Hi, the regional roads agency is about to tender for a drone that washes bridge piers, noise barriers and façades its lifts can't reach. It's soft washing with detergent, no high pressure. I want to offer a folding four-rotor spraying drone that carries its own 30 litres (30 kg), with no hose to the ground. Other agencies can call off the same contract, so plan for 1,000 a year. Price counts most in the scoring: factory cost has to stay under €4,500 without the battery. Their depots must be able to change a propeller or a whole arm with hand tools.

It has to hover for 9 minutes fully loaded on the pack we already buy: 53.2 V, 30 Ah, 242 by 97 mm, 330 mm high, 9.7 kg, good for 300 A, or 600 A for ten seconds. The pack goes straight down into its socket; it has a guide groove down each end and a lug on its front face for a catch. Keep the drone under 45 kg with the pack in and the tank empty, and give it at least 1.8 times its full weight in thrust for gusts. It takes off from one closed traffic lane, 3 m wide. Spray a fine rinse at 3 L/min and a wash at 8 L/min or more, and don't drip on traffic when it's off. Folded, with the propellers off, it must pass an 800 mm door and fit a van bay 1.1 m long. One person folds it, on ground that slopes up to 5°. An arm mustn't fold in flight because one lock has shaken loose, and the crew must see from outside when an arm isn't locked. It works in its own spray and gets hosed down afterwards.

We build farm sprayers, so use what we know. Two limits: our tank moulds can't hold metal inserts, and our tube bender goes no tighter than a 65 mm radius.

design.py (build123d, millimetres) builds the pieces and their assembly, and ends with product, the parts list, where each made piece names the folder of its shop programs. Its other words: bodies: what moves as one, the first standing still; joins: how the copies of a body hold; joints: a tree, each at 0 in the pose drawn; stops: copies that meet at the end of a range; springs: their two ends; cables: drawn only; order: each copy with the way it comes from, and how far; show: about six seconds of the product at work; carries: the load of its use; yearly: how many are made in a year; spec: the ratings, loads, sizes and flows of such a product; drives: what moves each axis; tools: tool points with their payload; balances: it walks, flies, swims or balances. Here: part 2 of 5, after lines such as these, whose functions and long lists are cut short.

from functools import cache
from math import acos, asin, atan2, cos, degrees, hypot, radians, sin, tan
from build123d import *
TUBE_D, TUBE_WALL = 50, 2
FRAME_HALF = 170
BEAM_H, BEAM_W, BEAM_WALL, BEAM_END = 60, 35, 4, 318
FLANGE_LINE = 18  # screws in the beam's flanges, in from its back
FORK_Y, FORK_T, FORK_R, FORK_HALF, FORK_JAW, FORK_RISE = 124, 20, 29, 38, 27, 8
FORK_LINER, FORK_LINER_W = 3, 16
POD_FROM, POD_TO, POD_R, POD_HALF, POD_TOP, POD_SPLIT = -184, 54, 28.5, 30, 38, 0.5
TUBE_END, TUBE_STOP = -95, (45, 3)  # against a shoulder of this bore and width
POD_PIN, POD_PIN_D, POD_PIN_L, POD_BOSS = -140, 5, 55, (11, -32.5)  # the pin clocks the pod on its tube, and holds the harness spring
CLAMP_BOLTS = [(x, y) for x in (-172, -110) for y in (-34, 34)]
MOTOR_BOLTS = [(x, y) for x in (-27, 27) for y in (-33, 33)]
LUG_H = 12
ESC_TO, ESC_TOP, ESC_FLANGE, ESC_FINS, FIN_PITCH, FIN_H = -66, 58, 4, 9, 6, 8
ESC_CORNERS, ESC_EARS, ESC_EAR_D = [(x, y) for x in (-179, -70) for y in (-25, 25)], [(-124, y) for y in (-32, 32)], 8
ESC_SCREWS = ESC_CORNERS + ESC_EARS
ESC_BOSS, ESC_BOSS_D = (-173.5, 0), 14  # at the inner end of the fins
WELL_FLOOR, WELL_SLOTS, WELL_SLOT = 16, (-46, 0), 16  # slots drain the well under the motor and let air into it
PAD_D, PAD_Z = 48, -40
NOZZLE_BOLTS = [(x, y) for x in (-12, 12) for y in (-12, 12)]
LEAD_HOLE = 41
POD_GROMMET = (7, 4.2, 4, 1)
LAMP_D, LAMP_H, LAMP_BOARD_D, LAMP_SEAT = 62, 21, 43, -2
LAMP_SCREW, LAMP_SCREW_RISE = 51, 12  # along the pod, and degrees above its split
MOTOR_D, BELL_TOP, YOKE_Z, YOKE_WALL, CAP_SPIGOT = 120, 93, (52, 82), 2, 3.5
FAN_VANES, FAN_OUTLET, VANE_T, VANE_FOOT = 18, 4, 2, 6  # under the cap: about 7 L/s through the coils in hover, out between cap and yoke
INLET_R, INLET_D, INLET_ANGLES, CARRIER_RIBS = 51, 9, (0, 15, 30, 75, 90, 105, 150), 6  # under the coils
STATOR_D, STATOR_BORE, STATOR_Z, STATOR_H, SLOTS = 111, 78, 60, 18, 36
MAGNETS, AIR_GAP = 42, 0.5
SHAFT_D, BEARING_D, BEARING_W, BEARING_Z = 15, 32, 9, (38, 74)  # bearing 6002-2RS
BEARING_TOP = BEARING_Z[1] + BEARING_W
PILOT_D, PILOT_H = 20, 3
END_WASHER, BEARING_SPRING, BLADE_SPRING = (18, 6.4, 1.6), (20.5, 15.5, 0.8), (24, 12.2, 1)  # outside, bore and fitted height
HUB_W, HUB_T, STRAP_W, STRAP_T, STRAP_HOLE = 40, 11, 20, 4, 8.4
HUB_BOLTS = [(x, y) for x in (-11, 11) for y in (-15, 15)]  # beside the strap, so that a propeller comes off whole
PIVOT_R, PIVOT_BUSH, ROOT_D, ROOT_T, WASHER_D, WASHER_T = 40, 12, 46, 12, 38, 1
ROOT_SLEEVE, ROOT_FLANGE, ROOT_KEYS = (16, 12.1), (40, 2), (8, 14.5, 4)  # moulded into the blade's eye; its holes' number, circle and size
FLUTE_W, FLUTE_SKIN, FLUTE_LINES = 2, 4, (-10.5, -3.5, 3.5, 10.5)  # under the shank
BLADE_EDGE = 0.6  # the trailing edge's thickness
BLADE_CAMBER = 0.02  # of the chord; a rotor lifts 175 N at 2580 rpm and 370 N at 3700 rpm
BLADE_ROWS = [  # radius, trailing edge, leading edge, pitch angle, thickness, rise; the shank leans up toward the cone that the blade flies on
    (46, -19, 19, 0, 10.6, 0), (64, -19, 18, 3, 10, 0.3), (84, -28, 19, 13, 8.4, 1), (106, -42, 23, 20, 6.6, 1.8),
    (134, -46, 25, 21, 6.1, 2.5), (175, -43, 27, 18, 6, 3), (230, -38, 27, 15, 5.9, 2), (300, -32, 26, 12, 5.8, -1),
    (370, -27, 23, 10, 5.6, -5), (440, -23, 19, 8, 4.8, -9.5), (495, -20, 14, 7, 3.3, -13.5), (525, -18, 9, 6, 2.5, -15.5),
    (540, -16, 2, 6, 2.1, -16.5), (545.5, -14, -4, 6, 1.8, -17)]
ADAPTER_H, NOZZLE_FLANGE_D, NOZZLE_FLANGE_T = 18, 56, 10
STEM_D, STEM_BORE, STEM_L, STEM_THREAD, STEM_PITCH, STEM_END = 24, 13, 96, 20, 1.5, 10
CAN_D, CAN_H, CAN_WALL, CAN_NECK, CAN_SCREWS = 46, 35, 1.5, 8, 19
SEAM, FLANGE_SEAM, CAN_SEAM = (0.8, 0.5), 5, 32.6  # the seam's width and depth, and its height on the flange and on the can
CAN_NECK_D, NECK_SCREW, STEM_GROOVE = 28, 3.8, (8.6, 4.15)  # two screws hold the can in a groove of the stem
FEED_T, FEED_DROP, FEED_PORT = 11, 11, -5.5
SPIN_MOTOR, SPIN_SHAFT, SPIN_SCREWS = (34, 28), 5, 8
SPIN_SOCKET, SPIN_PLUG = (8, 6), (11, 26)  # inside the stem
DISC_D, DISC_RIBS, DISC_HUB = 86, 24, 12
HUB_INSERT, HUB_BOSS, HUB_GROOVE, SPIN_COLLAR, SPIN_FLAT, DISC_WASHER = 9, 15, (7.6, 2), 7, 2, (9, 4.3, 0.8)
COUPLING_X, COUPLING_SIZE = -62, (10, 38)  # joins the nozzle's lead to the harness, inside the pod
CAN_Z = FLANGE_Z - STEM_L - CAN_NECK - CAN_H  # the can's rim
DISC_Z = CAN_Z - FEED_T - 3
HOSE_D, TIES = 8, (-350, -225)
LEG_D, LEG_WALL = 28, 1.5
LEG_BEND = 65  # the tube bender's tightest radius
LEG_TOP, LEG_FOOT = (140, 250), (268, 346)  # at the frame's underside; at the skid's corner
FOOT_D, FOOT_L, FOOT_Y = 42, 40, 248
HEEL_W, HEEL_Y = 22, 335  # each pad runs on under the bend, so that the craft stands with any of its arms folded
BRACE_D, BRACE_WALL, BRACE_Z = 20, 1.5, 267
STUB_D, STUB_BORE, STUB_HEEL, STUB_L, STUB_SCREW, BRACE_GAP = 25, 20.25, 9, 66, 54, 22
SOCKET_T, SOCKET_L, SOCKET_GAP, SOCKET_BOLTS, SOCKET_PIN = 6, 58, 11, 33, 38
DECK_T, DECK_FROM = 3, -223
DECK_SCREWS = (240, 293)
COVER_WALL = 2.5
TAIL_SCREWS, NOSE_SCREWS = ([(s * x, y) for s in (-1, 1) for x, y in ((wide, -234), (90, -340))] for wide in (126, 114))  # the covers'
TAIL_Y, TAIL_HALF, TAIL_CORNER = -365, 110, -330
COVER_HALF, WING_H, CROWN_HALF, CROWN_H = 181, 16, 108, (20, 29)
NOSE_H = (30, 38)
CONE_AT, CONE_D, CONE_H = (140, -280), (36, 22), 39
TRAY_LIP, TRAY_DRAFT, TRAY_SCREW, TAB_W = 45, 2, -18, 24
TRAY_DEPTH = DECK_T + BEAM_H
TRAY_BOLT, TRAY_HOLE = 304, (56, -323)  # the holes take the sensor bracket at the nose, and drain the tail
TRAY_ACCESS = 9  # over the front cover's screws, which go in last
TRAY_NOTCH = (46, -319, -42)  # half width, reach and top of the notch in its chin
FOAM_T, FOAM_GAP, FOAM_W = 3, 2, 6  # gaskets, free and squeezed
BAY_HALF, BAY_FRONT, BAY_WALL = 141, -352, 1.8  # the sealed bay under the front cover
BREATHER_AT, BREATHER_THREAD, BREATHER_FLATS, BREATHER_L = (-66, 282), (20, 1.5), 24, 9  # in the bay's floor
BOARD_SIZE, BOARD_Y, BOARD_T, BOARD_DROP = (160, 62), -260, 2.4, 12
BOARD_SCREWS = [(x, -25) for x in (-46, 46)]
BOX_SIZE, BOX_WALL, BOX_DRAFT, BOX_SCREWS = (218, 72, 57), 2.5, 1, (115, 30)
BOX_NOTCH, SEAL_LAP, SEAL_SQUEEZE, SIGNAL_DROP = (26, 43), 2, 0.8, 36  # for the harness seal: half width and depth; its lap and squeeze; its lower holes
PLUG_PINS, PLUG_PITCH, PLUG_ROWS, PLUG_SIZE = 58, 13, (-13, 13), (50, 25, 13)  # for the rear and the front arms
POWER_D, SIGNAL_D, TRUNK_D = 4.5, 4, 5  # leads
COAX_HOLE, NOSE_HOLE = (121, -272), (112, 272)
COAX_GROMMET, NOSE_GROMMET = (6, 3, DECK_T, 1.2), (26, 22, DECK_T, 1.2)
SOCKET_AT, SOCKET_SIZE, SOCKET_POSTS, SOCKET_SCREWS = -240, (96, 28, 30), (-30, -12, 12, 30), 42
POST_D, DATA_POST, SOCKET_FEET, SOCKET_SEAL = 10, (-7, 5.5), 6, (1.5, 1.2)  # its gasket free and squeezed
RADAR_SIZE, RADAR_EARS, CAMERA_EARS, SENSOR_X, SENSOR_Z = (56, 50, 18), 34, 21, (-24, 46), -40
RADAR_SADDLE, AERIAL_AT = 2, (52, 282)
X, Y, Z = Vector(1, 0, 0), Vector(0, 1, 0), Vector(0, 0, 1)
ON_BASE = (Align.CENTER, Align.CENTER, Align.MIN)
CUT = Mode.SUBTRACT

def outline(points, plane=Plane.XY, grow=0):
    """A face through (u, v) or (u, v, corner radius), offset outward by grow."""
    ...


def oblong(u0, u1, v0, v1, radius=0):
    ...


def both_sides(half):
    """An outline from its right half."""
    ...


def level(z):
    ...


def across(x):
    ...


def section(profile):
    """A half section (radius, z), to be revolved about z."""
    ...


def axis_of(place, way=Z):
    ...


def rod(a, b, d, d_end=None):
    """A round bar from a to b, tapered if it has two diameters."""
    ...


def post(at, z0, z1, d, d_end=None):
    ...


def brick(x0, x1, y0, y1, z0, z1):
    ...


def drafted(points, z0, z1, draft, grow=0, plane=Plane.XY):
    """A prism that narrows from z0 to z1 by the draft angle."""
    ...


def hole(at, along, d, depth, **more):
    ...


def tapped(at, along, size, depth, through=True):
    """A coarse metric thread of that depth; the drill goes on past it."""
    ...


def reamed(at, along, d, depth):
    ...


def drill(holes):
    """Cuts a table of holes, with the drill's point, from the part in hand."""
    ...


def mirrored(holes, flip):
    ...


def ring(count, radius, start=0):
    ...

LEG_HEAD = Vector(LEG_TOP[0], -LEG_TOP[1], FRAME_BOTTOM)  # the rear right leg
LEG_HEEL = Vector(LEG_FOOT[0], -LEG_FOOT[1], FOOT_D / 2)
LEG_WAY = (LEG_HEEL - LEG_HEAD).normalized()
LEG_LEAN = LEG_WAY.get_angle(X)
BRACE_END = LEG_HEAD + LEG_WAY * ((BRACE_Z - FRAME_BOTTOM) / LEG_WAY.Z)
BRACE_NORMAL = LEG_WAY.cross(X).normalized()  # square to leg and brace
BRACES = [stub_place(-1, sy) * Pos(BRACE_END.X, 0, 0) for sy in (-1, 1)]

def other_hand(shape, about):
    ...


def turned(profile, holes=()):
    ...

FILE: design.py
def make_fork_liner():
    """A rubber horseshoe whose lips close behind the tube."""
    outer, inner, mouth = FORK_R, FORK_R - FORK_LINER, 17
    half = [(mouth, outer), (mouth, inner), (12, TUBE_D / 2 - 1, 3), (7, inner, 3), (-inner, inner, inner - 0.5)]
    with BuildPart() as liner:
        shape = [(-outer, outer, outer - 0.5), *half, *[(p[0], -p[1], *p[2:]) for p in reversed(half)], (-outer, -outer, outer - 0.5)]
        extrude(outline(shape), FORK_LINER_W / 2, both=True)
    return liner.part


# ================================================================ landing gear
HOOP_START = LEG_HEAD + LEG_WAY * SOCKET_GAP - LEG_HEEL + Y * LEG_HEEL.Y  # the hoop's origin is the middle of its skid
HOOP_BEND = LEG_WAY.get_angle(Y)
HOOP_LEAD = LEG_BEND * tan(radians(HOOP_BEND / 2))
HOOP_LEG = (LEG_HEEL - LEG_HEAD).length - SOCKET_GAP - HOOP_LEAD
SOCKET_PIN_WAY = LEG_WAY.cross(BRACE_NORMAL).normalized()
SOCKET_PIN_WAY *= 1 if SOCKET_PIN_WAY.X > 0 else -1


def cross_hole(at, way, across_d, d):
    return hole(at + way * across_d / 2, -way, d, across_d + 4)


REAR_LEG_HOLES = [cross_hole(HOOP_START + LEG_WAY * (SOCKET_PIN - SOCKET_GAP), SOCKET_PIN_WAY, LEG_D, 5.5)]
HOOP_HOLES = REAR_LEG_HOLES + mirrored(REAR_LEG_HOLES, (1, -1, 1))


def make_leg_hoop():
    corners = [HOOP_START, Y * LEG_HEEL.Y, Y * -LEG_HEEL.Y, Vector(HOOP_START.X, -HOOP_START.Y, HOOP_START.Z)]
    with BuildPart() as hoop:
        with BuildLine() as path:
            FilletPolyline(*corners, radius=LEG_BEND)
        with BuildSketch(Plane(HOOP_START, z_dir=LEG_WAY)):
            Circle(LEG_D / 2)
            Circle(LEG_D / 2 - LEG_WALL, mode=CUT)
        sweep(path=path.line)
        drill(HOOP_HOLES)
    return hoop.part


SOCKET_D = LEG_D + 8
SOCKET_HOLES = [*[hole((FRAME_HALF - FLANGE_LINE - LEG_TOP[0], y, 0), -Z, 6.6, SOCKET_T + 3) for y in (-SOCKET_BOLTS, SOCKET_BOLTS)],
                cross_hole(LEG_WAY * SOCKET_PIN, SOCKET_PIN_WAY, SOCKET_D + 1, 5.5)]
SOCKET_FLANGE = [(-22, -14, 8), (2, -SOCKET_BOLTS - 8, 8), (27, -SOCKET_BOLTS - 8, 8), (27, SOCKET_BOLTS + 8, 8), (2, SOCKET_BOLTS + 8, 8), (-22, 14, 8)]


def socket_bore():
    return rod(LEG_WAY * SOCKET_GAP, LEG_WAY * (SOCKET_L + 1), LEG_D + 0.05, LEG_D + 0.9)


@cache
def socket_moulding():
    """The rear right socket; it leaves its mould along the leg."""
    foot = LEG_WAY * (SOCKET_T / -LEG_WAY.Z)
    with BuildPart() as socket:
        loft([outline(SOCKET_FLANGE), outline(SOCKET_FLANGE, Plane(foot), -0.3)], ruled=True)
        add(rod(LEG_WAY * -8, LEG_WAY * SOCKET_L, SOCKET_D + 1.4, SOCKET_D))
        add([brick(-40, 40, -40, 40, 0, 30), socket_bore(), rod(LEG_WAY * -8, LEG_WAY * (SOCKET_GAP + 1), LEG_D - 3, LEG_D - 4)], mode=CUT)
    return socket.part


@cache
def make_right_socket():
    with BuildPart() as socket:
        add(socket_moulding())
        drill(SOCKET_HOLES)
    return socket.part


def make_left_socket():
    return other_hand(make_right_socket(), Plane.YZ)


STUB_LEG = Vector(-cos(radians(LEG_LEAN)), sin(radians(LEG_LEAN)), 0)  # down the leg; the stub runs along x
STUB_HOLES = [hole((STUB_L, 0, 0), -X, STUB_BORE, STUB_L + 8), cross_hole(X * STUB_SCREW, Z, STUB_D, 5.5)]


def make_brace_stub():
    """Coped to the leg, and welded to it."""
    with BuildPart() as stub:
        add(rod((0, 0, 0), X * STUB_L, STUB_D))
        split(bisect_by=Plane(X * STUB_HEEL, z_dir=STUB_LEG.cross(Z)))
        add(rod(STUB_LEG * -STUB_D, STUB_LEG * STUB_D, LEG_D), mode=CUT)
        drill(STUB_HOLES)
    return stub.part


BRACE_HALF = BRACE_END.X - BRACE_GAP
BRACE_HOLES = [cross_hole(X * s * (BRACE_END.X - STUB_SCREW), Z, BRACE_D, 5.5) for s in (-1, 1)]


BRACE_UP = axis_of(BRACES[1].inverse())
RADAR_HOLES = [cross_hole(X * s * RADAR_EARS, BRACE_UP, BRACE_D, 3.4) for s in (-1, 1)]


def brace(holes):
    with BuildPart() as tube:
        with BuildSketch(Plane.YZ):
            Circle(BRACE_D / 2)
            Circle(BRACE_D / 2 - BRACE_WALL, mode=CUT)
        extrude(amount=BRACE_HALF, both=True)
        drill(holes)
    return tube.part


def make_leg_brace():
    return brace(BRACE_HOLES)


def make_front_brace():
    """It carries the height radar, which has only the ground under it."""
    return brace(BRACE_HOLES + RADAR_HOLES)


def make_radar_saddle():
    with BuildPart() as saddle:
        add(post((0, 0), 0, RADAR_SADDLE + 2, 12))
        add([post((0, 0), 0, 5, 3.4), rod((-7, 0, RADAR_SADDLE + BRACE_D / 2), (7, 0, RADAR_SADDLE + BRACE_D / 2), BRACE_D)], mode=CUT)
    return saddle.part


HEEL_END, SKID_END = HEEL_Y - FOOT_Y, LEG_FOOT[1] - HOOP_LEAD - FOOT_Y  # from the pad's middle


def make_foot_pad():
    """Open at the top, so that it is pushed onto the skid; z runs along the skid, y up the hoop."""
    seat = LEG_D / 2 + 0.03
    with BuildPart() as cradle:
        with BuildLine() as skid:
            Line((0, 0, -FOOT_L), (0, 0, SKID_END))
            TangentArc((0, 0, SKID_END), (0, LEG_BEND, SKID_END + LEG_BEND), tangent=Z)
        with BuildSketch(level(-FOOT_L)):
            Circle(seat)
            with Locations((0, FOOT_D / 2)):
                Rectangle(LEG_D - 2.5, FOOT_D)
        sweep(path=skid.line)
    with BuildPart() as pad:
        add(post((0, 0), 0, HEEL_END, FOOT_D) & brick(-HEEL_W / 2, HEEL_W / 2, -FOOT_D, LEG_D / 4, 0, HEEL_END))
        add(post((0, 0), -FOOT_L / 2, FOOT_L / 2, FOOT_D))
        add(cradle.part, mode=CUT)
    return pad.part


# ================================================================ drive pod
def pod_bore():
    return rod((POD_FROM - 2, 0, 0), (POD_TO + 2, 0, 0), TUBE_D)


def tube_stop():
    """The shoulder in the pod's bore."""
    (bore, width), r = TUBE_STOP, TUBE_D / 2
    profile = [(TUBE_END, r + 1), (TUBE_END, r), (TUBE_END + 0.1, bore / 2), (TUBE_END + width - 0.2, bore / 2), (TUBE_END + width, r + 1)]
    return Solid.revolve(outline(profile), 360, Axis.X)


def pod_bounds(side):
    """What a half of the pod keeps: its side of the split, between ends that have draft."""
    ends = [(POD_FROM, POD_SPLIT), (POD_TO, POD_SPLIT), (POD_TO - 1.2, 60), (POD_FROM + 1.2, 60)]
    return Solid.extrude(outline([(x, side * z) for x, z in ends], Plane.XZ.offset(60)), Y * 120)


def pod_barrel():
    """With a band at the tube's entry and a collar for the lamp."""
    band = POD_R + 2.5
    profile = [(POD_FROM, 0), (POD_FROM, band), (POD_FROM + 24, band), (POD_FROM + 28, POD_R), (POD_TO - 9, POD_R), (POD_TO - 6, band - 0.5),
               (POD_TO, band - 0.5), (POD_TO, 0)]
    return Solid.revolve(outline(profile), 360, Axis.X)


SADDLE_WINDOW = oblong(TUBE_END + 2, ESC_TO - 7, -12, 12, 4)  # the harness rises through it


def saddle_cores():
    """What the lower die forms above the split."""
    return [pod_bore(), drafted(SADDLE_WINDOW, 15, 32, 2),
            *[post(at, 0, POD_TOP + 1, 7, 5.6) for at in MOTOR_BOLTS], *[post(at, 0, LUG_H + 3, 3.8, 2.9) for at in CLAMP_BOLTS],
            *[post(at, 0, 18, 5, 3.8) for at in ESC_EARS]]


@cache
def saddle_casting():
    wells = [oblong(POD_FROM + 3.6, ESC_TO - 1, -POD_HALF + 3.2, POD_HALF - 3.2, 1.5), oblong(ESC_TO + 1, 33, -POD_HALF + 3.6, POD_HALF - 3.6, 3)]
    with BuildPart() as room:
        add([drafted(well, POD_TOP, WELL_FLOOR, 1) for well in wells])
        add([drafted(oblong(x - WELL_SLOT / 2, x + WELL_SLOT / 2, -40, 40), POD_TOP, WELL_FLOOR, 3) for x in WELL_SLOTS])
        add(rod((POD_FROM, 0, 0), (POD_TO, 0, 0), 2 * POD_R), mode=CUT)
        add([drafted(oblong(x - 3.8, x + 3.8, y - 3.8, y + 3.8, 1.5), 15, POD_TOP, 1) for x, y in ESC_CORNERS], mode=CUT)
    with BuildPart() as saddle:
        add(drafted(oblong(POD_FROM + 0.2, 37, -POD_HALF - 0.4, POD_HALF + 0.4, 4), 0, POD_TOP, 1.3))
        add(pod_barrel())
        add([post(at, 0, POD_TOP, 12.6, 11) for at in MOTOR_BOLTS] + [post(at, 0, LUG_H + 2, 12.6, 11.6) for at in CLAMP_BOLTS])
        add([post(at, 0, POD_TOP, ESC_EAR_D + 1.9, ESC_EAR_D + 0.4) for at in ESC_EARS])
        add(pod_bounds(1), mode=Mode.INTERSECT)
        add([*room.part.solids(), *saddle_cores()], mode=CUT)
    return saddle.part


LAMP_WAYS = [Vector(0, s * cos(radians(LAMP_SCREW_RISE)), sin(radians(LAMP_SCREW_RISE))) for s in (-1, 1)]
SADDLE_HOLES = [*[tapped((*at, POD_SPLIT), Z, 5, LUG_H + 2) for at in CLAMP_BOLTS], *[tapped((*at, POD_TOP), -Z, 3, 8, through=False) for at in ESC_SCREWS],
                *[tapped(X * LAMP_SCREW + way * (POD_R + 2), -way, 3, 5.5) for way in LAMP_WAYS]]


def make_pod_saddle():
    with BuildPart() as saddle:
        add(saddle_casting())
        drill(SADDLE_HOLES)
    return saddle.part


def shell_cores():
    return [pod_bore().cut(tube_stop()), post((0, 0), -10, PAD_Z + 6, PAD_D - 6, PAD_D - 8), post((LEAD_HOLE, 0), -20, -32, 7.4, 6.4),
            *[post(at, 1, -LUG_H - 1, 6.5, 5.5) for at in MOTOR_BOLTS + CLAMP_BOLTS]]


@cache
def shell_casting():
    with BuildPart() as shell:
        add(pod_barrel())
        add(drafted(oblong(POD_FROM + 12, 37, -POD_HALF - 2, POD_HALF + 2, 3), 0, -4, 4))  # ridge along the split
        add([post(at, 0, -LUG_H, 12.6, 11.6) for at in MOTOR_BOLTS + CLAMP_BOLTS])
        add([post((0, 0), -10, PAD_Z, PAD_D + 2, PAD_D), post((POD_PIN, 0), -20, POD_BOSS[1], POD_BOSS[0] + 1.4, POD_BOSS[0])])
        add(pod_bounds(-1), mode=Mode.INTERSECT)
        add([post(at, -POD_SPLIT, POD_SPLIT - 0.2, 11.6, 11.4) for at in MOTOR_BOLTS])  # once the tube is gripped, the motor screws clamp through these
        add([brick(TUBE_END, POD_TO - 0.1, y - 1.5, y + 1.5, -POD_SPLIT, 0) for y in (1.7 - POD_R, POD_R - 1.7)])  # lands for the sealant in the split
        add(shell_cores(), mode=CUT)
    return shell.part


SHELL_HOLES = [*[tapped((*at, PAD_Z), Z, 4, 6) for at in NOZZLE_BOLTS], reamed((POD_PIN, 0, POD_BOSS[1]), Z, POD_PIN_D, 8),
               hole((0, PAD_D / 2 + 0.3, PAD_Z + 7.4), -Y, 3, 7)]  # the drain


def make_pod_shell():
    with BuildPart() as shell:
        add(shell_casting())
        drill(SHELL_HOLES)
    return shell.part


ESC_WALL, ESC_HALF = 2.5, 28.5
ESC_HOODS = [oblong(POD_FROM + 12, ESC_TO - 12, -ESC_HALF, ESC_HALF, 4), oblong(POD_FROM + 1.5, ESC_TO - 1.5, -17.5, 17.5, 4)]


def esc_room():
    hoods = [drafted(hood, POD_TOP - 1, ESC_TOP - ESC_WALL, 2.5, -ESC_WALL) for hood in ESC_HOODS]
    notch = drafted(oblong(ESC_TO - 8, ESC_TO + 4, -9, 9), POD_TOP - 1, POD_TOP + 9, 4)  # for the phase leads
    boss = post(ESC_BOSS, ESC_TOP - ESC_WALL - 1, ESC_TOP + FIN_H + 2 - ESC_WALL, ESC_BOSS_D - 2 * ESC_WALL + 1, ESC_BOSS_D - 2 * ESC_WALL)
    return [*hoods, notch, boss, *[post(at, POD_TOP - 1, POD_TOP + ESC_FLANGE + 0.5, 4, 3.4) for at in ESC_SCREWS]]


@cache
def make_controller_cover():
    with BuildPart() as cover:
        add(drafted(oblong(POD_FROM + 1, ESC_TO, -ESC_HALF - 1, ESC_HALF + 1, 4), POD_TOP, POD_TOP + ESC_FLANGE, 3))
        add([drafted(hood, POD_TOP + 1, ESC_TOP, 2.5) for hood in ESC_HOODS])
        with Locations(*[(POD_FROM + 9 + k * FIN_PITCH, 0) for k in range(1, ESC_FINS)]):
            add(drafted(oblong(-1.3, 1.3, -24, 24, 1.1), ESC_TOP - 1, ESC_TOP + FIN_H, 3))
        add(drafted(oblong(POD_FROM + 5, POD_FROM + 8.5, -13, 13, 1.2), ESC_TOP - 1, ESC_TOP + FIN_H, 3))
        add(post(ESC_BOSS, ESC_TOP - 1, ESC_TOP + FIN_H + 2, ESC_BOSS_D + 1, ESC_BOSS_D))
        add([post(at, POD_TOP, POD_TOP + ESC_FLANGE, ESC_EAR_D + 0.4, ESC_EAR_D) for at in ESC_EARS])
        add(drafted(oblong(-120, -84, -22, 22, 4), ESC_TOP - 1, ESC_TOP + 2, 20))  # plain pad over the capacitors
        add(esc_room(), mode=CUT)
    return cover.part


def make_speed_controller():
    """A board with its transistors under a heat spreader, and two capacitors."""
    top = ESC_TOP - ESC_WALL
    with BuildPart() as unit:
        add(brick(-168, -82, -23, 23, 41, 43))
        add([brick(x, x + 11, y, y + 14, 43, 47) for x in (-165, -150, -135) for y in (-18, 4)])
        add(brick(-167, -122, -21, 21, 47, top))
        add([rod((-118, y, 48.5), (-90, y, 48.5), 12) for y in (-14, 14)])
        add(brick(-88, -82, -8, 8, 43, 47))
    return unit.part


LENS_PROFILE = [(TUBE_D / 2 - 3.1, -6), (TUBE_D / 2 - 0.2, -6), (TUBE_D / 2 - 0.1, 0), (LAMP_D / 2, 0), (LAMP_D / 2 - 0.3, 2.2), (23.6, 4, 2),
                (21, LAMP_H - 5, 6), (11, LAMP_H, 12), (0, LAMP_H), (0, LAMP_H - 2.4), (10.4, LAMP_H - 2.4, 10), (18.8, LAMP_H - 6.6, 4), (20.6, LAMP_SEAT),
                (TUBE_D / 2 - 3.3, LAMP_SEAT)]


def make_lamp_lens():
    return turned(LENS_PROFILE)


def make_lamp_board():
    with BuildPart() as board:
        Cylinder(LAMP_BOARD_D / 2, 1.6, align=ON_BASE)
    return board.part


# ================================================================ motor
SEAT_R, STATOR_SEAT = BEARING_D / 2 - 0.005, STATOR_BORE / 2 - 0.02
BASE_RIM = YOKE_Z[0] - 5


@cache
def base_casting():
    top = STATOR_Z + STATOR_H
    profile = [(SEAT_R - 0.5, POD_TOP), (49, POD_TOP), (MOTOR_D / 2, BASE_RIM), (MOTOR_D / 2 - 0.2, YOKE_Z[0] - 1), (57, YOKE_Z[0] - 1), (56.6, BASE_RIM + 1),
               (48, POD_TOP + 3.5), (41.8, POD_TOP + 3.5), (41.2, STATOR_Z + 0.4), (STATOR_SEAT + 0.7, STATOR_Z + 0.4), (STATOR_SEAT + 0.3, top), (36.6, top),
               (35.6, POD_TOP + 3.5, 1), (20.2, POD_TOP + 3.5, 1), (19.2, BEARING_TOP), (SEAT_R - 0.4, BEARING_TOP), (SEAT_R - 0.9, BEARING_Z[1] + 0.4),
               (14.6, BEARING_Z[1] + 0.4), (13.9, POD_TOP + BEARING_W - 0.4), (SEAT_R - 1, POD_TOP + BEARING_W - 0.4)]
    with BuildPart() as base:
        revolve(section(profile), Axis.Z)
        add([post(at, POD_TOP + 1, YOKE_Z[0], 10.8, 10) for at in MOTOR_BOLTS])
        with PolarLocations(0, CARRIER_RIBS, 180 / CARRIER_RIBS):
            add(drafted(oblong(18.5, 37.5, -1.6, 1.6), POD_TOP + 3, top - 6, 1.2))
        add(base_vents() + base_pins(), mode=CUT)
    return base.part


def base_vents():
    leads = drafted(oblong(-66, -43.5, -9, 9, 1.5), YOKE_Z[0], POD_TOP - 1, 3)
    inlets = [ring(1, INLET_R, angle)[0] for angle in sorted({s * a for a in INLET_ANGLES for s in (-1, 1)})]
    return [leads, *[post(at, POD_TOP + 5, POD_TOP - 1, 11.6, 10.8) for at in ring(CARRIER_RIBS, 28)],
            *[post(at, YOKE_Z[0] - 1.5, POD_TOP - 1, INLET_D + 1.2, INLET_D) for at in inlets]]


def base_pins():
    return [post(at, POD_TOP - 1, YOKE_Z[0] - 2, 3.8, 3.1) for at in MOTOR_BOLTS]


BASE_HOLES = [tapped((*at, POD_TOP), Z, 5, YOKE_Z[0] - POD_TOP) for at in MOTOR_BOLTS]


def make_motor_base():
    with BuildPart() as base:
        add(base_casting())
        revolve(section(oblong(STATOR_SEAT, 45, STATOR_Z, BEARING_TOP)), Axis.Z, mode=CUT)
        for mouth, way in ((POD_TOP, 1), (BEARING_TOP, -1)):  # seats for bearings 6002
            seat = [(0, 0), (SEAT_R + 0.5, 0), (SEAT_R, 0.5), (SEAT_R, BEARING_W), (0, BEARING_W)]
            revolve(section([(r, mouth + way * z) for r, z in seat]), Axis.Z, mode=CUT)
        drill(BASE_HOLES)
    return base.part


def make_stator():
    with BuildPart() as stator:
        with BuildSketch(level(STATOR_Z)):
            Circle(STATOR_D / 2)
            Circle(STATOR_BORE / 2, mode=CUT)
            with PolarLocations(50, SLOTS, start_angle=180 / SLOTS):
                Rectangle(14, 1.6, mode=CUT)
        extrude(amount=STATOR_H)
        with Locations((0, 0, STATOR_Z + STATOR_H / 2)), PolarLocations(48.5, SLOTS):
            Box(9.5, 5.6, STATOR_H + 9)  # coils
    return stator.part


YOKE_BORE = MOTOR_D / 2 - YOKE_WALL


def make_magnet_ring():
    with BuildPart() as magnets:
        revolve(section(oblong(STATOR_D / 2 + AIR_GAP, YOKE_BORE - 0.03, STATOR_Z - 2, STATOR_Z + STATOR_H)), Axis.Z)
        with Locations((0, 0, STATOR_Z)), PolarLocations(YOKE_BORE - 1, MAGNETS):
            Box(4, 1.4, STATOR_H, align=ON_BASE, mode=CUT)
    return magnets.part


YOKE_PROFILE = oblong(YOKE_BORE, MOTOR_D / 2, *YOKE_Z)


def make_yoke_ring():
    return turned(YOKE_PROFILE)


CAP_SEAT, CAP_FOOT, CAP_BOSS = YOKE_BORE - 0.03, YOKE_Z[1] - CAP_SPIGOT, BEARING_TOP + BEARING_SPRING[2]
CAP_RIM = YOKE_Z[1] + FAN_OUTLET


@cache
def bell_casting():
    """A closed top over a radial fan. Each vane ends in a foot, which is turned to fit the yoke."""
    r = MOTOR_D / 2
    with BuildPart() as cap:
        revolve(section([(SHAFT_D / 2 - 0.7, BELL_TOP), (27, BELL_TOP), (r - 0.2, CAP_RIM + 2.6, 1.5), (r, CAP_RIM), (54.8, CAP_RIM), (23.4, BELL_TOP - 3, 1),
                         (23, BEARING_TOP + 2), (10.4, BEARING_TOP + 2), (10.2, CAP_BOSS - 0.4), (SHAFT_D / 2 - 0.3, CAP_BOSS - 0.4)]), Axis.Z)
        vane = drafted(oblong(30, 56.5, -VANE_T / 2 - 0.2, VANE_T / 2 + 0.2), BELL_TOP - 2, BEARING_TOP + 0.5, 2)
        with PolarLocations(0, FAN_VANES):
            add(vane.split(Plane((27, 0, BELL_TOP - 1.5), z_dir=(-4.4, 0, -33))))
            add(drafted(oblong(55, r - 0.3, -VANE_FOOT / 2 - 0.3, VANE_FOOT / 2 + 0.3, 0.8), CAP_RIM + 0.5, CAP_FOOT, 2))
    return cap.part

BELL_HOLES = [tapped((*at, BELL_TOP), -Z, 4, 8) for at in HUB_BOLTS]


def make_bell_cap():
    """The finished bell is balanced to G 6.3 with epoxy putty between the vanes"""
    with BuildPart() as cap:
        add(bell_casting())
        revolve(section(oblong(CAP_SEAT, MOTOR_D, CAP_FOOT - 1, YOKE_Z[1])), Axis.Z, mode=CUT)
        add([post((0, 0), CAP_FOOT, CAP_BOSS, 24), post((0, 0), CAP_FOOT, BELL_TOP, SHAFT_D)], mode=CUT)
        drill(BELL_HOLES)
    return cap.part


SHAFT_FOOT, SHAFT_PRESS = BEARING_Z[0], 0.05
SHAFT_PROFILE = [(0, SHAFT_FOOT), (SHAFT_D / 2 - 0.5, SHAFT_FOOT), (SHAFT_D / 2, SHAFT_FOOT + 0.5), (SHAFT_D / 2, BEARING_TOP),
                 ((SHAFT_D + SHAFT_PRESS) / 2, BEARING_TOP + 0.5), ((SHAFT_D + SHAFT_PRESS) / 2, BELL_TOP), (PILOT_D / 2 - 0.02, BELL_TOP),
                 (PILOT_D / 2 - 0.02, BELL_TOP + PILOT_H - 0.5), (PILOT_D / 2 - 0.5, BELL_TOP + PILOT_H), (0, BELL_TOP + PILOT_H)]
SHAFT_HOLES = [tapped((0, 0, SHAFT_FOOT), Z, 6, 14, through=False)]


def make_motor_shaft():
    return turned(SHAFT_PROFILE, SHAFT_HOLES)


# ================================================================ propeller
HUB_HOLES = [*[hole((*at, HUB_T), -Z, 4.5, HUB_T + 2.5) for at in HUB_BOLTS], *[tapped((s * PIVOT_R, 0, HUB_T), -Z, 8, HUB_T) for s in (-1, 1)]]


def make_propeller_hub():
    with BuildPart() as hub:
        with BuildSketch():
            SlotCenterToCenter(2 * PIVOT_R, HUB_W)
            Circle(PILOT_D / 2, mode=CUT)
        extrude(amount=HUB_T)
        drill(HUB_HOLES)
    return hub.part


def make_propeller_strap():
    with BuildPart() as strap:
        with BuildSketch():
            SlotCenterToCenter(2 * PIVOT_R, STRAP_W)
            with GridLocations(2 * PIVOT_R, 0, 2, 1):
                Circle(STRAP_HOLE / 2, mode=CUT)
        extrude(amount=STRAP_T)
    return strap.part


def skin_point(row, angle):
    """A point of the anticlockwise blade: 0 is the trailing edge, 90 the middle of its back, 180 the leading edge; the pivot is the origin."""
    radius, trail, lead, pitch, thick, rise = row
    blend = min((radius - BLADE_ROWS[0][0]) / 60, 1)  # from the oval neck to the aerofoil
    forward = blend * min(max(radius / 300, 0.6), 1)  # the outer sections are thickest near their nose
    camber = BLADE_CAMBER * (lead - trail) * blend ** 2
    s = (1 - cos(radians(angle))) / 2
    y, oval = trail + (lead - trail) * s, sin(radians(angle))
    half = thick / 2 * oval * (1 + forward * (2 * s - 1)) / (1 + 0.3 * forward)
    arch = 0.35 * blend * half * oval + camber * oval ** 2
    return Vector(radius - PIVOT_R, y, rise + y * tan(radians(pitch)) + half + arch + BLADE_EDGE / 2 * cos(radians(angle / 2)))


def aerofoil(row):
    points = [skin_point(row, angle) for angle in (0, *range(20, 341, 16), 360)]
    return Wire([Edge.make_spline(points, parameters=list(range(len(points)))), Edge.make_line(points[-1], points[0])])


def flute_section(x, y, floor):
    half, wide = FLUTE_W / 2, FLUTE_W / 2 + 0.3
    return outline([(y - wide, floor - 18), (y + wide, floor - 18), (y + half, floor, 0.7), (y - half, floor, 0.7)], across(x))


def blade_flutes():
    """They keep the shank's walls even. They run along the load, from just outside the sleeve's flange, and fade out."""
    flutes = []
    for y in FLUTE_LINES:
        start = ((ROOT_FLANGE[0] / 2 + 1.4) ** 2 - y ** 2) ** 0.5
        backs = [skin_point(row, degrees(acos(1 - 2 * (y - row[1]) / (row[2] - row[1])))) for row in BLADE_ROWS[1:5]]
        floor = backs[0].Z - FLUTE_SKIN
        stations = [(start - 6, -ROOT_T / 2 - 1), (start, -ROOT_FLANGE[1] / 2 - 1), (start + 0.5, floor),
                    *[(back.X, back.Z - FLUTE_SKIN * (2 if back is backs[-1] else 1)) for back in backs]]
        flutes.append(Solid.make_loft([flute_section(x, y, z).outer_wire() for x, z in stations], ruled=True))
    return flutes


SLEEVE_FACES = [(ROOT_T + s * ROOT_FLANGE[1]) / 2 for s in (-1, 1)]
KEY_HOLES = [hole((*at, SLEEVE_FACES[1]), -Z, ROOT_KEYS[2], ROOT_FLANGE[1] + 2) for at in ring(*ROOT_KEYS[:2], 180 / ROOT_KEYS[0])]


@cache
def make_root_sleeve():
    """The melt runs through the holes in its flange, which spreads the blade's pull over the whole eye."""
    r, bore, rim, (low, high) = ROOT_SLEEVE[0] / 2, ROOT_SLEEVE[1] / 2, ROOT_FLANGE[0] / 2, SLEEVE_FACES
    return turned([(bore, 0), (r, 0), (r, low - 0.5), (r + 0.5, low), (rim, low), (rim, high), (r + 0.5, high), (r, high + 0.5), (r, ROOT_T), (bore, ROOT_T)],
                  KEY_HOLES)


def blade_root():
    return [post((0, 0), 0, s * ROOT_T / 2, ROOT_D, ROOT_D - 0.3) for s in (-1, 1)]


@cache
def make_anticlockwise_blade():
    """Blades are weighed and fitted in pairs within 0.2 g, and each propeller is balanced before it goes on its motor."""
    with BuildPart() as root:
        add(blade_root())
        add(post((0, 0), -ROOT_T, ROOT_T, ROOT_SLEEVE[1] + 1), mode=CUT)
    with BuildPart() as blade:
        add(Solid.make_loft([aerofoil(row) for row in BLADE_ROWS]), clean=False)
        add(post((0, 0), -ROOT_T, ROOT_T, ROOT_SLEEVE[0] + 8), mode=CUT, clean=False)
        add(root.part, clean=False)
        add(make_root_sleeve().moved(Pos(0, 0, -ROOT_T / 2)), mode=CUT, clean=False)
        add(blade_flutes(), mode=CUT, clean=False)
    return blade.part


def make_clockwise_blade():
    return other_hand(make_anticlockwise_blade(), Plane.XZ)


# ================================================================ nozzle
def bolt_holes(spots, top, d):
    return [hole((*at, top), -Z, d, top + 0.3 * d + 1) for at in spots]


ADAPTER_PROFILE = [(12, 0), (PAD_D / 2 - 1.5, 0), (PAD_D / 2 - 1, 0.5), (PAD_D / 2 - 1, ADAPTER_H - 0.5), (PAD_D / 2 - 1.5, ADAPTER_H), (12, ADAPTER_H)]
ADAPTER_PORT = (PAD_D / 2 - 1, 0, 8)  # for the motor's lead
ADAPTER_HOLES = [*bolt_holes(NOZZLE_BOLTS, ADAPTER_H, 4.5), hole(ADAPTER_PORT, -X, POD_GROMMET[0], 16)]


def make_nozzle_adapter():
    return turned(ADAPTER_PROFILE, ADAPTER_HOLES)


def seam(d, z):
    """A narrow groove, for a profile that runs up the outside."""
    width, depth = SEAM
    return [(d / 2, z - width / 2), (d / 2 - depth, z - width / 2), (d / 2 - depth, z + width / 2), (d / 2, z + width / 2)]


FLANGE_PROFILE = [(STEM_THREAD / 2, 0), (NOZZLE_FLANGE_D / 2 - 1, 0), (NOZZLE_FLANGE_D / 2, 1), *seam(NOZZLE_FLANGE_D, FLANGE_SEAM),
                  (NOZZLE_FLANGE_D / 2, NOZZLE_FLANGE_T - 1), (NOZZLE_FLANGE_D / 2 - 1, NOZZLE_FLANGE_T), (STEM_THREAD / 2, NOZZLE_FLANGE_T)]
FLANGE_HOLES = bolt_holes(NOZZLE_BOLTS, NOZZLE_FLANGE_T, 4.5)


def make_nozzle_flange():
    return turned(FLANGE_PROFILE, FLANGE_HOLES)


STEM_RELIEF, STEM_SPIGOT = (STEM_THREAD / 2 - 1.2, 3), STEM_THREAD / 2 - 0.03
STEM_TIP = [(STEM_BORE / 2, STEM_END), (STEM_THREAD / 2 - 1, STEM_END), (STEM_THREAD / 2, STEM_END - 1), (STEM_THREAD / 2, STEM_RELIEF[1]), STEM_RELIEF,
            (STEM_RELIEF[0], 0), (STEM_D / 2, 0)]
GROOVE_FROM, GROOVE_TO = (NECK_SCREW + s * STEM_GROOVE[1] / 2 for s in (-1, 1))
STEM_FOOT = [(STEM_D / 2, 0), (STEM_SPIGOT, 0), (STEM_SPIGOT, GROOVE_FROM), (STEM_GROOVE[0], GROOVE_FROM), (STEM_GROOVE[0], GROOVE_TO), (STEM_SPIGOT, GROOVE_TO),
             (STEM_SPIGOT, STEM_END - 1), (STEM_SPIGOT - 1, STEM_END), (STEM_BORE / 2, STEM_END)]


def make_nozzle_stem():
    """Screwed into the flange before the lead goes in. The head slips onto its foot, so that the lead isn't twisted and the elbow can be aimed."""
    return turned([*[(r, z + STEM_L / 2) for r, z in STEM_TIP], *[(r, -z - STEM_L / 2) for r, z in STEM_FOOT]])


CAN_ROOF, CAN_TOP = CAN_H - 4, CAN_H + CAN_NECK
CAN_PROFILE = [(CAN_D / 2 - CAN_WALL, 0), (CAN_D / 2, 0), *seam(CAN_D, CAN_SEAM), (CAN_D / 2, CAN_H - 1), (CAN_D / 2 - 1, CAN_H), (CAN_NECK_D / 2, CAN_H),
               (CAN_NECK_D / 2, CAN_TOP - 1), (CAN_NECK_D / 2 - 1, CAN_TOP), (STEM_THREAD / 2, CAN_TOP), (STEM_THREAD / 2, CAN_ROOF),
               (CAN_D / 2 - CAN_WALL, CAN_ROOF)]
CAN_HOLES = [*[hole((*at, CAN_H), -Z, 3.4, 6.5) for at in ring(4, CAN_SCREWS, 45)],
             *[tapped((0, s * CAN_NECK_D / 2, CAN_TOP - NECK_SCREW), Y * -s, 4, 4.2) for s in (-1, 1)]]


def make_nozzle_can():
    return turned(CAN_PROFILE, CAN_HOLES)


FEED_BORE = SPIN_COLLAR + 0.5
FEED_PROFILE = [(FEED_BORE / 2, -FEED_T), (CAN_D / 2 - 1, -FEED_T), (CAN_D / 2, -FEED_T + 1), (CAN_D / 2, 0), (CAN_D / 2 - CAN_WALL - 0.05, 0),
                (CAN_D / 2 - CAN_WALL - 0.05, 2), (FEED_BORE / 2, 2)]
FEED_HOLES = [
    *[tapped((*at, 2), -Z, 3, 9, through=False) for at in ring(4, CAN_SCREWS, 45)],
    *[hole((0, s * SPIN_SCREWS, -FEED_T), Z, 3.4, FEED_T + 4.5, countersink=6.8) for s in (-1, 1)],
    hole((FEED_DROP, 0, -FEED_T), Z, 4.5, FEED_T + FEED_PORT + 2),  # the liquid falls from here onto the disc
    {**tapped((CAN_D / 2, 0, FEED_PORT), -X, 6, 7, through=False), "depth": CAN_D / 2 - FEED_DROP + 3},
]


def make_feed_piece():
    return turned(FEED_PROFILE, FEED_HOLES)


def make_nozzle_motor():
    d, length = SPIN_MOTOR
    case = [(SPIN_SHAFT / 2 + 0.03, 0), (d / 2, 0), (d / 2, length), (0, length), (0, length - 2), (5.2, length - 2), (5.2, 6), (SPIN_SHAFT / 2 + 0.03, 6)]
    with BuildPart() as motor:
        revolve(section(case), Axis.Z)
        add(post((0, 0), length, length + SPIN_SOCKET[1], SPIN_SOCKET[0]))
        add([post((0, s * SPIN_SCREWS), 0, 6, 3) for s in (-1, 1)], mode=CUT)
    return motor.part


def make_nozzle_plug():
    (d, length), bore, depth = SPIN_PLUG, SPIN_SOCKET[0] - 0.3, SPIN_SOCKET[1]  # its boot is stretched over the socket
    return turned([(bore / 2, 0), (d / 2, 0), (d / 2, length - 10), (3, length), (0, length), (0, depth), (bore / 2, depth)])


def make_lead_coupling():
    d, length = COUPLING_SIZE
    return turned([(0, 0), (d / 2 - 2, 0), (d / 2, 6), (d / 2, length - 6), (d / 2 - 2, length), (0, length)])


def keyway():
    """The shaft's flat."""
    return brick(SPIN_FLAT, SPIN_SHAFT, -3, 3, -DISC_HUB - 1, 0)


def make_nozzle_rotor():
    """Its origin is the collar that the disc is drawn against."""
    lift = CAN_Z + 2 - DISC_Z
    profile = [(0, -DISC_HUB - 7), (2, -DISC_HUB - 7), (2, -DISC_HUB + 0.5), (SPIN_SHAFT / 2, -DISC_HUB + 0.5), (SPIN_SHAFT / 2, 0), (SPIN_COLLAR / 2, 0),
               (SPIN_COLLAR / 2, lift - 1), (SPIN_SHAFT / 2, lift - 1), (SPIN_SHAFT / 2, lift + 6.1), (5, lift + 6.1), (5, lift + SPIN_MOTOR[1] - 2.1),
               (0, lift + SPIN_MOTOR[1] - 2.1)]
    with BuildPart() as rotor:
        revolve(section(profile), Axis.Z)
        add(keyway(), mode=CUT)
    return rotor.part


DISC_FLOOR, HUB_BORE, HUB_PROUD = -6, SPIN_SHAFT + 0.04, 0.5
HUB_WAIST = [(-DISC_HUB + s * HUB_GROOVE[1]) / 2 for s in (-1, 1)]
HUB_OUTSIDE = [(HUB_INSERT / 2, 0), (HUB_INSERT / 2, HUB_WAIST[1]), (HUB_GROOVE[0] / 2, HUB_WAIST[1]), (HUB_GROOVE[0] / 2, HUB_WAIST[0]),
               (HUB_INSERT / 2, HUB_WAIST[0]), (HUB_INSERT / 2, -DISC_HUB)]


@cache
def make_disc_hub():
    """Moulded into the disc, knurled and grooved. It stands proud at both ends, so the nut clamps only brass; its bore has the shaft's flat."""
    with BuildPart() as hub:
        revolve(section([(HUB_BORE / 2, 0), *HUB_OUTSIDE, (HUB_BORE / 2, -DISC_HUB)]), Axis.Z)
        add(brick(SPIN_FLAT + 0.02, 3, -2, 2, -DISC_HUB, 0))
    return hub.part


@cache
def make_nozzle_disc():
    r, boss, top, foot = DISC_D / 2, HUB_BOSS / 2, -HUB_PROUD, HUB_PROUD - DISC_HUB
    profile = [(HUB_INSERT / 2, top), (boss - 0.3, top), (boss, DISC_FLOOR), (20, DISC_FLOOR), (r - 0.1, -1), (r, -3), (20.3, DISC_FLOOR - 2), (16, DISC_FLOOR - 2),
               (15.6, -DISC_HUB - 9), (13.8, -DISC_HUB - 9), (13.4, DISC_FLOOR - 2), (boss, DISC_FLOOR - 2), (boss - 0.3, foot), (HUB_INSERT / 2, foot),
               *HUB_OUTSIDE[-2:0:-1]]
    with BuildPart() as disc:
        revolve(section(profile), Axis.Z)
        vane = drafted(oblong(24, r - 1.5, -0.7, 0.7), -6, 0.5, 1)
        with PolarLocations(0, DISC_RIBS):
            add(vane.split(Plane((20, 0, DISC_FLOOR - 1), z_dir=(-5, 0, r - 20))))
    return disc.part


ELBOW_OUT, ELBOW_UP = 9, 21


def make_hose_elbow():
    with BuildPart() as elbow:
        add([rod((-6, 0, 0), (0.1, 0, 0), 6), rod((0.1, 0, 0), (ELBOW_OUT, 0, 0), 10), post((ELBOW_OUT, 0), -5.5, ELBOW_UP - 3, 13),
             post((ELBOW_OUT, 0), ELBOW_UP - 3, ELBOW_UP, 11)])
        add([rod((-6, 0, 0), (ELBOW_OUT, 0, 0), 3.5), post((ELBOW_OUT, 0), -2.5, ELBOW_UP, HOSE_D)], mode=CUT)
    return elbow.part


HOSE_UNDER = -(TUBE_D + HOSE_D) / 2 - 0.2


def cable_tie(tube, held):
    """Round a tube along x and what is held under it."""
    under = -(tube + held) / 2 - 0.2
    with BuildPart() as tie:
        for grow, mode in ((1.2, Mode.ADD), (0, CUT)):
            with BuildSketch(Plane.YZ):
                Circle(tube / 2 + grow)
                with Locations((0, under)):
                    Circle(held / 2 + 0.6 + grow)
            extrude(amount=2.4, both=True, mode=mode)
        add(brick(-3.5, 3.5, -3, 3, under - held / 2 - 6, under - held / 2 - 1))
    return tie.part


# ================================================================ decks, covers and trays
TRAY_PLAN = both_sides([(TAIL_HALF, TAIL_Y, 6), (FRAME_HALF, TAIL_CORNER, 6), (FRAME_HALF, -TRAY_BOLT + 12)])
TAB_Y = TAIL_Y + COVER_WALL  # the tray's inner face, at the deck's top
TAB_WAY = Vector(0, -cos(radians(TRAY_DRAFT)), -sin(radians(TRAY_DRAFT)))
TAB_SCREW = Vector(0, TAB_Y - TRAY_SCREW * tan(radians(TRAY_DRAFT)), TRAY_SCREW)
TAB_BEND, TAB_L = 4, 20
TAB_ROOT = TAB_Y + (TAB_BEND + DECK_T) * tan(radians(45 + TRAY_DRAFT / 2))
DECK_PLAN = both_sides([(TAB_W / 2, TAB_ROOT + 3), (TAB_W / 2 + 4, TAB_ROOT + 3), (TAB_W / 2 + 4, TAB_Y + 0.6), (TAIL_HALF - 1, TAB_Y + 0.6, 4),
                        (FRAME_HALF - 3.2, TAIL_CORNER + 1.8, 4), (FRAME_HALF - 3.2, DECK_FROM, 3)])
DECK_FIXINGS = [(s * (FRAME_HALF - FLANGE_LINE), -y, 4.5) for s in (-1, 1) for y in DECK_SCREWS]
REAR_DECK_HOLES = [*DECK_FIXINGS, *[(*at, 4) for at in TAIL_SCREWS], *[(x, BOARD_Y + y, 3.4) for x, y in BOARD_SCREWS],
                   *[(x, SOCKET_AT, POST_D + 3) for x in SOCKET_POSTS], (0, SOCKET_AT + DATA_POST[0], DATA_POST[1] + 1.5),
                   *[(s * SOCKET_SCREWS, SOCKET_AT, 4.5) for s in (-1, 1)], *[(s * COAX_HOLE[0], COAX_HOLE[1], COAX_GROMMET[0]) for s in (-1, 1)]]
FRONT_DECK_HOLES = [*DECK_FIXINGS, *[(*at, 4) for at in NOSE_SCREWS], *[(s * NOSE_HOLE[0], -NOSE_HOLE[1], NOSE_GROMMET[0]) for s in (-1, 1)],
                    (-BREATHER_AT[0], -BREATHER_AT[1], BREATHER_THREAD[0] + 0.5)]
TAB_HOLES = [tapped(TAB_SCREW, -TAB_WAY, 3, DECK_T)]
BOX_EARS = [(sx * BOX_SCREWS[0], sy * BOX_SCREWS[1]) for sx in (-1, 1) for sy in (-1, 1)]
BOX_HOLES = [tapped((x, BOARD_Y + y, 0), -Z, 3, DECK_T) for x, y in BOX_EARS]


def flange_side(corner, ways, lengths, radius, thickness):
    """The side view of a bend: two legs that leave its outer corner along ways."""
    a, b = (Vector(way).normalized() for way in ways)
    corner = Vector(corner)
    inside = corner + (a + b) * (thickness / abs(a.cross(b).Z))
    into_a, into_b = ((q - p * p.dot(q)).normalized() * thickness for p, q in ((a, b), (b, a)))
    points = [corner + a * lengths[0], corner, corner + b * lengths[1], corner + b * lengths[1] + into_b, inside, corner + a * lengths[0] + into_a]
    return [(p.X, p.Y, r) for p, r in zip(points, (0, radius + thickness, 0, 0, radius, 0))]


def deck(holes, threads=()):
    tab = flange_side((TAB_Y, 0), ((1, 0), (tan(radians(TRAY_DRAFT)), -1)), (TAB_ROOT + 4 - TAB_Y, TAB_L + 7), TAB_BEND, DECK_T)
    with BuildPart() as plate:
        with BuildSketch(level(-DECK_T)):
            add(outline(DECK_PLAN))
            for x, y, d in holes:
                with Locations((x, y)):
                    Circle(d / 2, mode=CUT)
        extrude(amount=DECK_T)
        extrude(outline(tab, Plane.YZ), TAB_W / 2, both=True)
        drill([*TAB_HOLES, *threads])
    return plate.part


def make_rear_deck():
    return deck(REAR_DECK_HOLES, BOX_HOLES)


def make_front_deck():
    return deck(FRONT_DECK_HOLES)


def cover_form(tail, wall=0):
    """A cover's outside, or with a wall the room in it: low wings with bevelled edges, and a crown that rises toward the tank."""
    front = DECK_FROM
    wing = [(COVER_HALF, -234, 8), (160, -202, 8), (126, -202, 4), (126, front, 1)] if tail else [(COVER_HALF, -242, 8), (168, front, 6)]
    plan = both_sides([(TAIL_HALF + 1, TAIL_Y - 0.5, 8), (FRAME_HALF + 3, TAIL_CORNER - 1, 10), (COVER_HALF, -305, 10), *wing])
    low, high = CROWN_H if tail else NOSE_H
    rows = [(-1 if wall else 0, -wall), (WING_H - 7 - 0.4 * wall, -wall - 0.5), (WING_H - wall, -0.45 * wall - 7)]
    wings = Solid.make_loft([outline(plan, level(z), grow).outer_wire() for z, grow in rows], ruled=True)
    roof = Plane((0, 0, high + (high - low) * front / (TAIL_Y - front)), x_dir=X, z_dir=(0, low - high, front - TAIL_Y))
    rows = [(level(4), 0, -wall), (roof.offset(-3 - 0.4 * wall), 1, -wall - 2.5), (roof.offset(-wall), 1, -0.45 * wall - 5.5)]
    crown = []
    for plane, sloped, grow in rows:
        ends = [plane.to_local_coords(Vector(0, y, z if sloped else 4)).Y for y, z in ((TAIL_Y + 1.5, low), (front - 1, high))]
        crown.append(outline(oblong(-CROWN_HALF, CROWN_HALF, *ends, 9), plane, grow).outer_wire())
    crown = Solid.make_loft(crown, ruled=True)
    cones = [post((s * CONE_AT[0], CONE_AT[1]), WING_H - 4, CONE_H - wall, CONE_D[0] - 2.1 * wall, CONE_D[1] - 1.6 * wall) for s in (-1, 1)]
    cones = [cone.fillet(4 - wall, cone.faces().sort_by(Axis.Z)[-1].edges()) for cone in cones]
    return wings.fuse(crown, *cones[:2 * tail])


def socket_notch():
    return drafted(oblong(-SOCKET_SIZE[0] / 2 - 4, SOCKET_SIZE[0] / 2 + 4, SOCKET_AT - 16, -200, 3), -1, 40, -1)


BAY_PLAN = both_sides([(BAY_HALF - 35, BAY_FRONT, 10), (BAY_HALF, BAY_FRONT + 24, 10), (BAY_HALF, DECK_FROM, 0)])


def gasket(outside, inside, thickness):
    with BuildPart() as frame:
        with BuildSketch():
            add(outside)
            add(inside, mode=CUT)
        extrude(amount=thickness)
    return frame.part


def make_bay_gasket():
    return gasket(outline(BAY_PLAN), outline(BAY_PLAN, grow=-FOAM_W), FOAM_T)


def make_bay_breather():
    """The barometer's static port. It hangs in the still air of the tray; the membrane across its bore isn't drawn"""
    with BuildPart() as breather:
        with BuildSketch():
            RegularPolygon(BREATHER_FLATS / 2, 6, major_radius=False)
        extrude(amount=-8)
        add(post((0, 0), 0, BREATHER_L, BREATHER_THREAD[0]))
        add(post((0, 0), -6.5, BREATHER_L, 14), mode=CUT)
        with Locations((0, 0, -4.5)), PolarLocations(10, 6, 30):
            Box(8, 5, 2, mode=CUT)
    return breather.part


def bay_wall():
    """Three sides of the bay; the cover's own back wall is the fourth."""
    plan = [(x, y if y < DECK_FROM else y + 20, r) for x, y, r in BAY_PLAN]
    with BuildPart() as wall:
        add(drafted(plan, FOAM_GAP, 45, -0.5, (BAY_WALL - FOAM_W) / 2))
        add(drafted(plan, FOAM_GAP, 45, 0.5, -(BAY_WALL + FOAM_W) / 2), mode=CUT)
        add(cover_form(False, COVER_WALL / 2), mode=Mode.INTERSECT)
    return wall.part


def bay_notch():
    """Room for the gasket under the back wall."""
    return brick(-BAY_HALF - 0.2, BAY_HALF + 0.2, DECK_FROM - FOAM_W, DECK_FROM + 1, -1, FOAM_GAP)


def cover(tail):
    outside, screws = cover_form(tail), TAIL_SCREWS if tail else NOSE_SCREWS
    with BuildPart() as bosses:
        add([post(at, 0, 40, 7.2, 8) for at in screws])
        add([post(at, 0, 40, 2.9, 2.4) for at in screws], mode=CUT)
        add(cover_form(tail, COVER_WALL / 2), mode=Mode.INTERSECT)
    with BuildPart() as shell:
        add(outside)
        add(cover_form(tail, COVER_WALL), mode=CUT)
        add(bosses.part.solids())
        if not tail:
            add(bay_wall())
        add(socket_notch() if tail else bay_notch(), mode=CUT)
    return shell.part


def make_rear_cover():
    return cover(True)


def make_front_cover():
    return cover(False)


def tray_form(wall=0):
    lean = tan(radians(TRAY_DRAFT))
    chin = both_sides([(TAIL_HALF - 6, TAIL_CORNER - 2, 6), (FRAME_HALF - 4, -BEAM_END - 3, 6), (FRAME_HALF - 4, -TRAY_BOLT + 12)])
    floor = -TRAY_DEPTH - COVER_WALL + wall
    rows = [(TRAY_PLAN, 1 if wall else 0, -wall + lean * bool(wall)), (TRAY_PLAN, -TRAY_LIP + 0.5 * wall, -wall - TRAY_LIP * lean), (chin, floor, -0.3 * wall)]
    return Solid.make_loft([outline(plan, level(z), grow).outer_wire() for plan, z, grow in rows], ruled=True)


TRAY_FIXINGS = [*[(s * (FRAME_HALF - FLANGE_LINE - 8), -TRAY_BOLT, 3.4) for s in (-1, 1)], *[(s * TRAY_HOLE[0], TRAY_HOLE[1], 4.5) for s in (-1, 1)]]
TRAY_DRILLED = [hole(TAB_SCREW + TAB_WAY * COVER_WALL, -TAB_WAY, 3.4, 5)]


@cache
def tray_moulding():
    floor, (half, reach, top) = -TRAY_DEPTH, TRAY_NOTCH
    beams = [(-BEAM_END - 0.5, floor), (-BEAM_END - 1.6, 2), (-280, 2), (-280, floor)]
    with BuildPart() as tray:
        add(tray_form())
        add(tray_form(COVER_WALL), mode=CUT)
        extrude(outline(beams, Plane.YZ), FRAME_HALF + 5, both=True, mode=CUT)
        extrude(outline(oblong(-half, half, TAIL_Y - 10, reach, 5), level(top)), TRAY_DEPTH, dir=-Z, mode=CUT)
        add([post((x, y), floor - 5, floor + 1, d) for x, y, d in TRAY_FIXINGS], mode=CUT)
        add([post(at, floor - 5, -TRAY_LIP, TRAY_ACCESS) for at in NOSE_SCREWS[1::2]], mode=CUT)
    return tray.part


def make_tray():
    with BuildPart() as tray:
        add(tray_moulding())
        drill(TRAY_DRILLED)
    return tray.part


# ================================================================ supply and avionics
BOARD_POSTS = [(x, SOCKET_AT - BOARD_Y) for x in SOCKET_POSTS]


def make_distribution_board():
    """Parts side up; it hangs upside down under the rear deck."""
    with BuildPart() as board:
        with BuildSketch():
            RectangleRounded(*BOARD_SIZE, 3)
            with Locations(*BOARD_SCREWS):
                Circle(1.6, mode=CUT)
            with Locations(*BOARD_POSTS):
                Circle(2.65, mode=CUT)
            with Locations(*[(s * PLUG_PINS, y) for s in (-1, 1) for y in PLUG_ROWS]), GridLocations(0, PLUG_PITCH, 1, 2):
                Circle(2.65, mode=CUT)
        extrude(amount=BOARD_T)
    return board.part


BOX_PLAN = oblong(-BOX_SIZE[0] / 2, BOX_SIZE[0] / 2, -BOX_SIZE[1] / 2, BOX_SIZE[1] / 2, 5)
NOTCH_PLAN = both_sides([(BOX_NOTCH[0] - 1.5, -BOX_NOTCH[1], 4), (BOX_NOTCH[0], 0)])
POWER_DROP = BOARD_DROP + BOARD_T + PLUG_SIZE[2] / 2 - FOAM_GAP
LEAD_ROWS = [row + s * PLUG_PITCH / 2 for row in PLUG_ROWS for s in (-1, 1)]


def box_room(wall=BOX_WALL):
    return drafted(BOX_PLAN, 0, wall - BOX_SIZE[2], BOX_DRAFT, -wall)


def box_notches():
    return Solid.extrude(outline(NOTCH_PLAN, across(-BOX_SIZE[0])), X * 2 * BOX_SIZE[0])


def ear_cores():
    return [post(at, FOAM_GAP, -4, 3.4) for at in BOX_EARS]


@cache
def make_board_box():
    """Its rim, at z = 0, presses a gasket against the deck; the ears' bosses set the squeeze."""
    with BuildPart() as box:
        add(drafted(BOX_PLAN, 0, -BOX_SIZE[2], BOX_DRAFT))
        for sy in (-1, 1):
            add(drafted(oblong(-BOX_SCREWS[0] - 4.5, BOX_SCREWS[0] + 4.5, *sorted((sy * (BOX_SCREWS[1] - 2), sy * BOX_SIZE[1] / 2)), 2), 0, -3, BOX_DRAFT))
        add([post(at, 0, -3, 8.6, 8.5) for at in BOX_EARS] + [post(at, 0, FOAM_GAP, 7, 6.9) for at in BOX_EARS])
        add([box_room(), box_notches(), *ear_cores()], mode=CUT)
    return box.part


BOX_GASKET = [oblong(-BOX_SIZE[0] / 2 - grow, BOX_SIZE[0] / 2 + grow, -BOX_SIZE[1] / 2 - wide, BOX_SIZE[1] / 2 + wide, 4) for grow, wide in ((1.5, 0.8), (-6, -4))]


def make_box_gasket():
    return gasket(*map(outline, BOX_GASKET), FOAM_T)


def harness_pins():
    holes = [*[(y, POWER_DROP, POWER_D) for y in LEAD_ROWS], *[(y, SIGNAL_DROP, d) for y, d in zip(LEAD_ROWS, (SIGNAL_D, TRUNK_D) * 2)]]
    return [post((y, -drop), -4, 40, d) for y, drop, d in holes]


@cache
def make_harness_seal():
    """It slides into the box's notch. The leads are pushed into its holes through knife cuts"""
    lapped = both_sides([(BOX_NOTCH[0] - 1.5 + SEAL_LAP, -BOX_NOTCH[1] - SEAL_LAP, 4 + SEAL_LAP), (BOX_NOTCH[0] + SEAL_LAP - 0.5, -4),
                         (BOX_NOTCH[0], -3.5), (BOX_NOTCH[0], 0)])
    web = both_sides([(BOX_NOTCH[0] - 1.5 + SEAL_SQUEEZE, -BOX_NOTCH[1] - SEAL_SQUEEZE, 4 + SEAL_SQUEEZE), (BOX_NOTCH[0] + SEAL_SQUEEZE, 0)])
    groove = BOX_WALL / 2 - 0.1
    with BuildPart() as seal:
        extrude(outline(web), groove, both=True)
        extrude(outline(lapped, level(groove)), 1.6, dir=Z)
        extrude(outline(lapped, level(-groove)), 1.6, dir=-Z)
        add(harness_pins(), mode=CUT)
    return seal.part


SOCKET_PLAN = oblong(-SOCKET_SIZE[0] / 2, SOCKET_SIZE[0] / 2, -SOCKET_SIZE[1] / 2, SOCKET_SIZE[1] / 2, 4)
SOCKET_STALKS = [*[(x, 0, POST_D) for x in SOCKET_POSTS], (0, *DATA_POST), *[(s * SOCKET_SCREWS, 0, SOCKET_FEET) for s in (-1, 1)]]
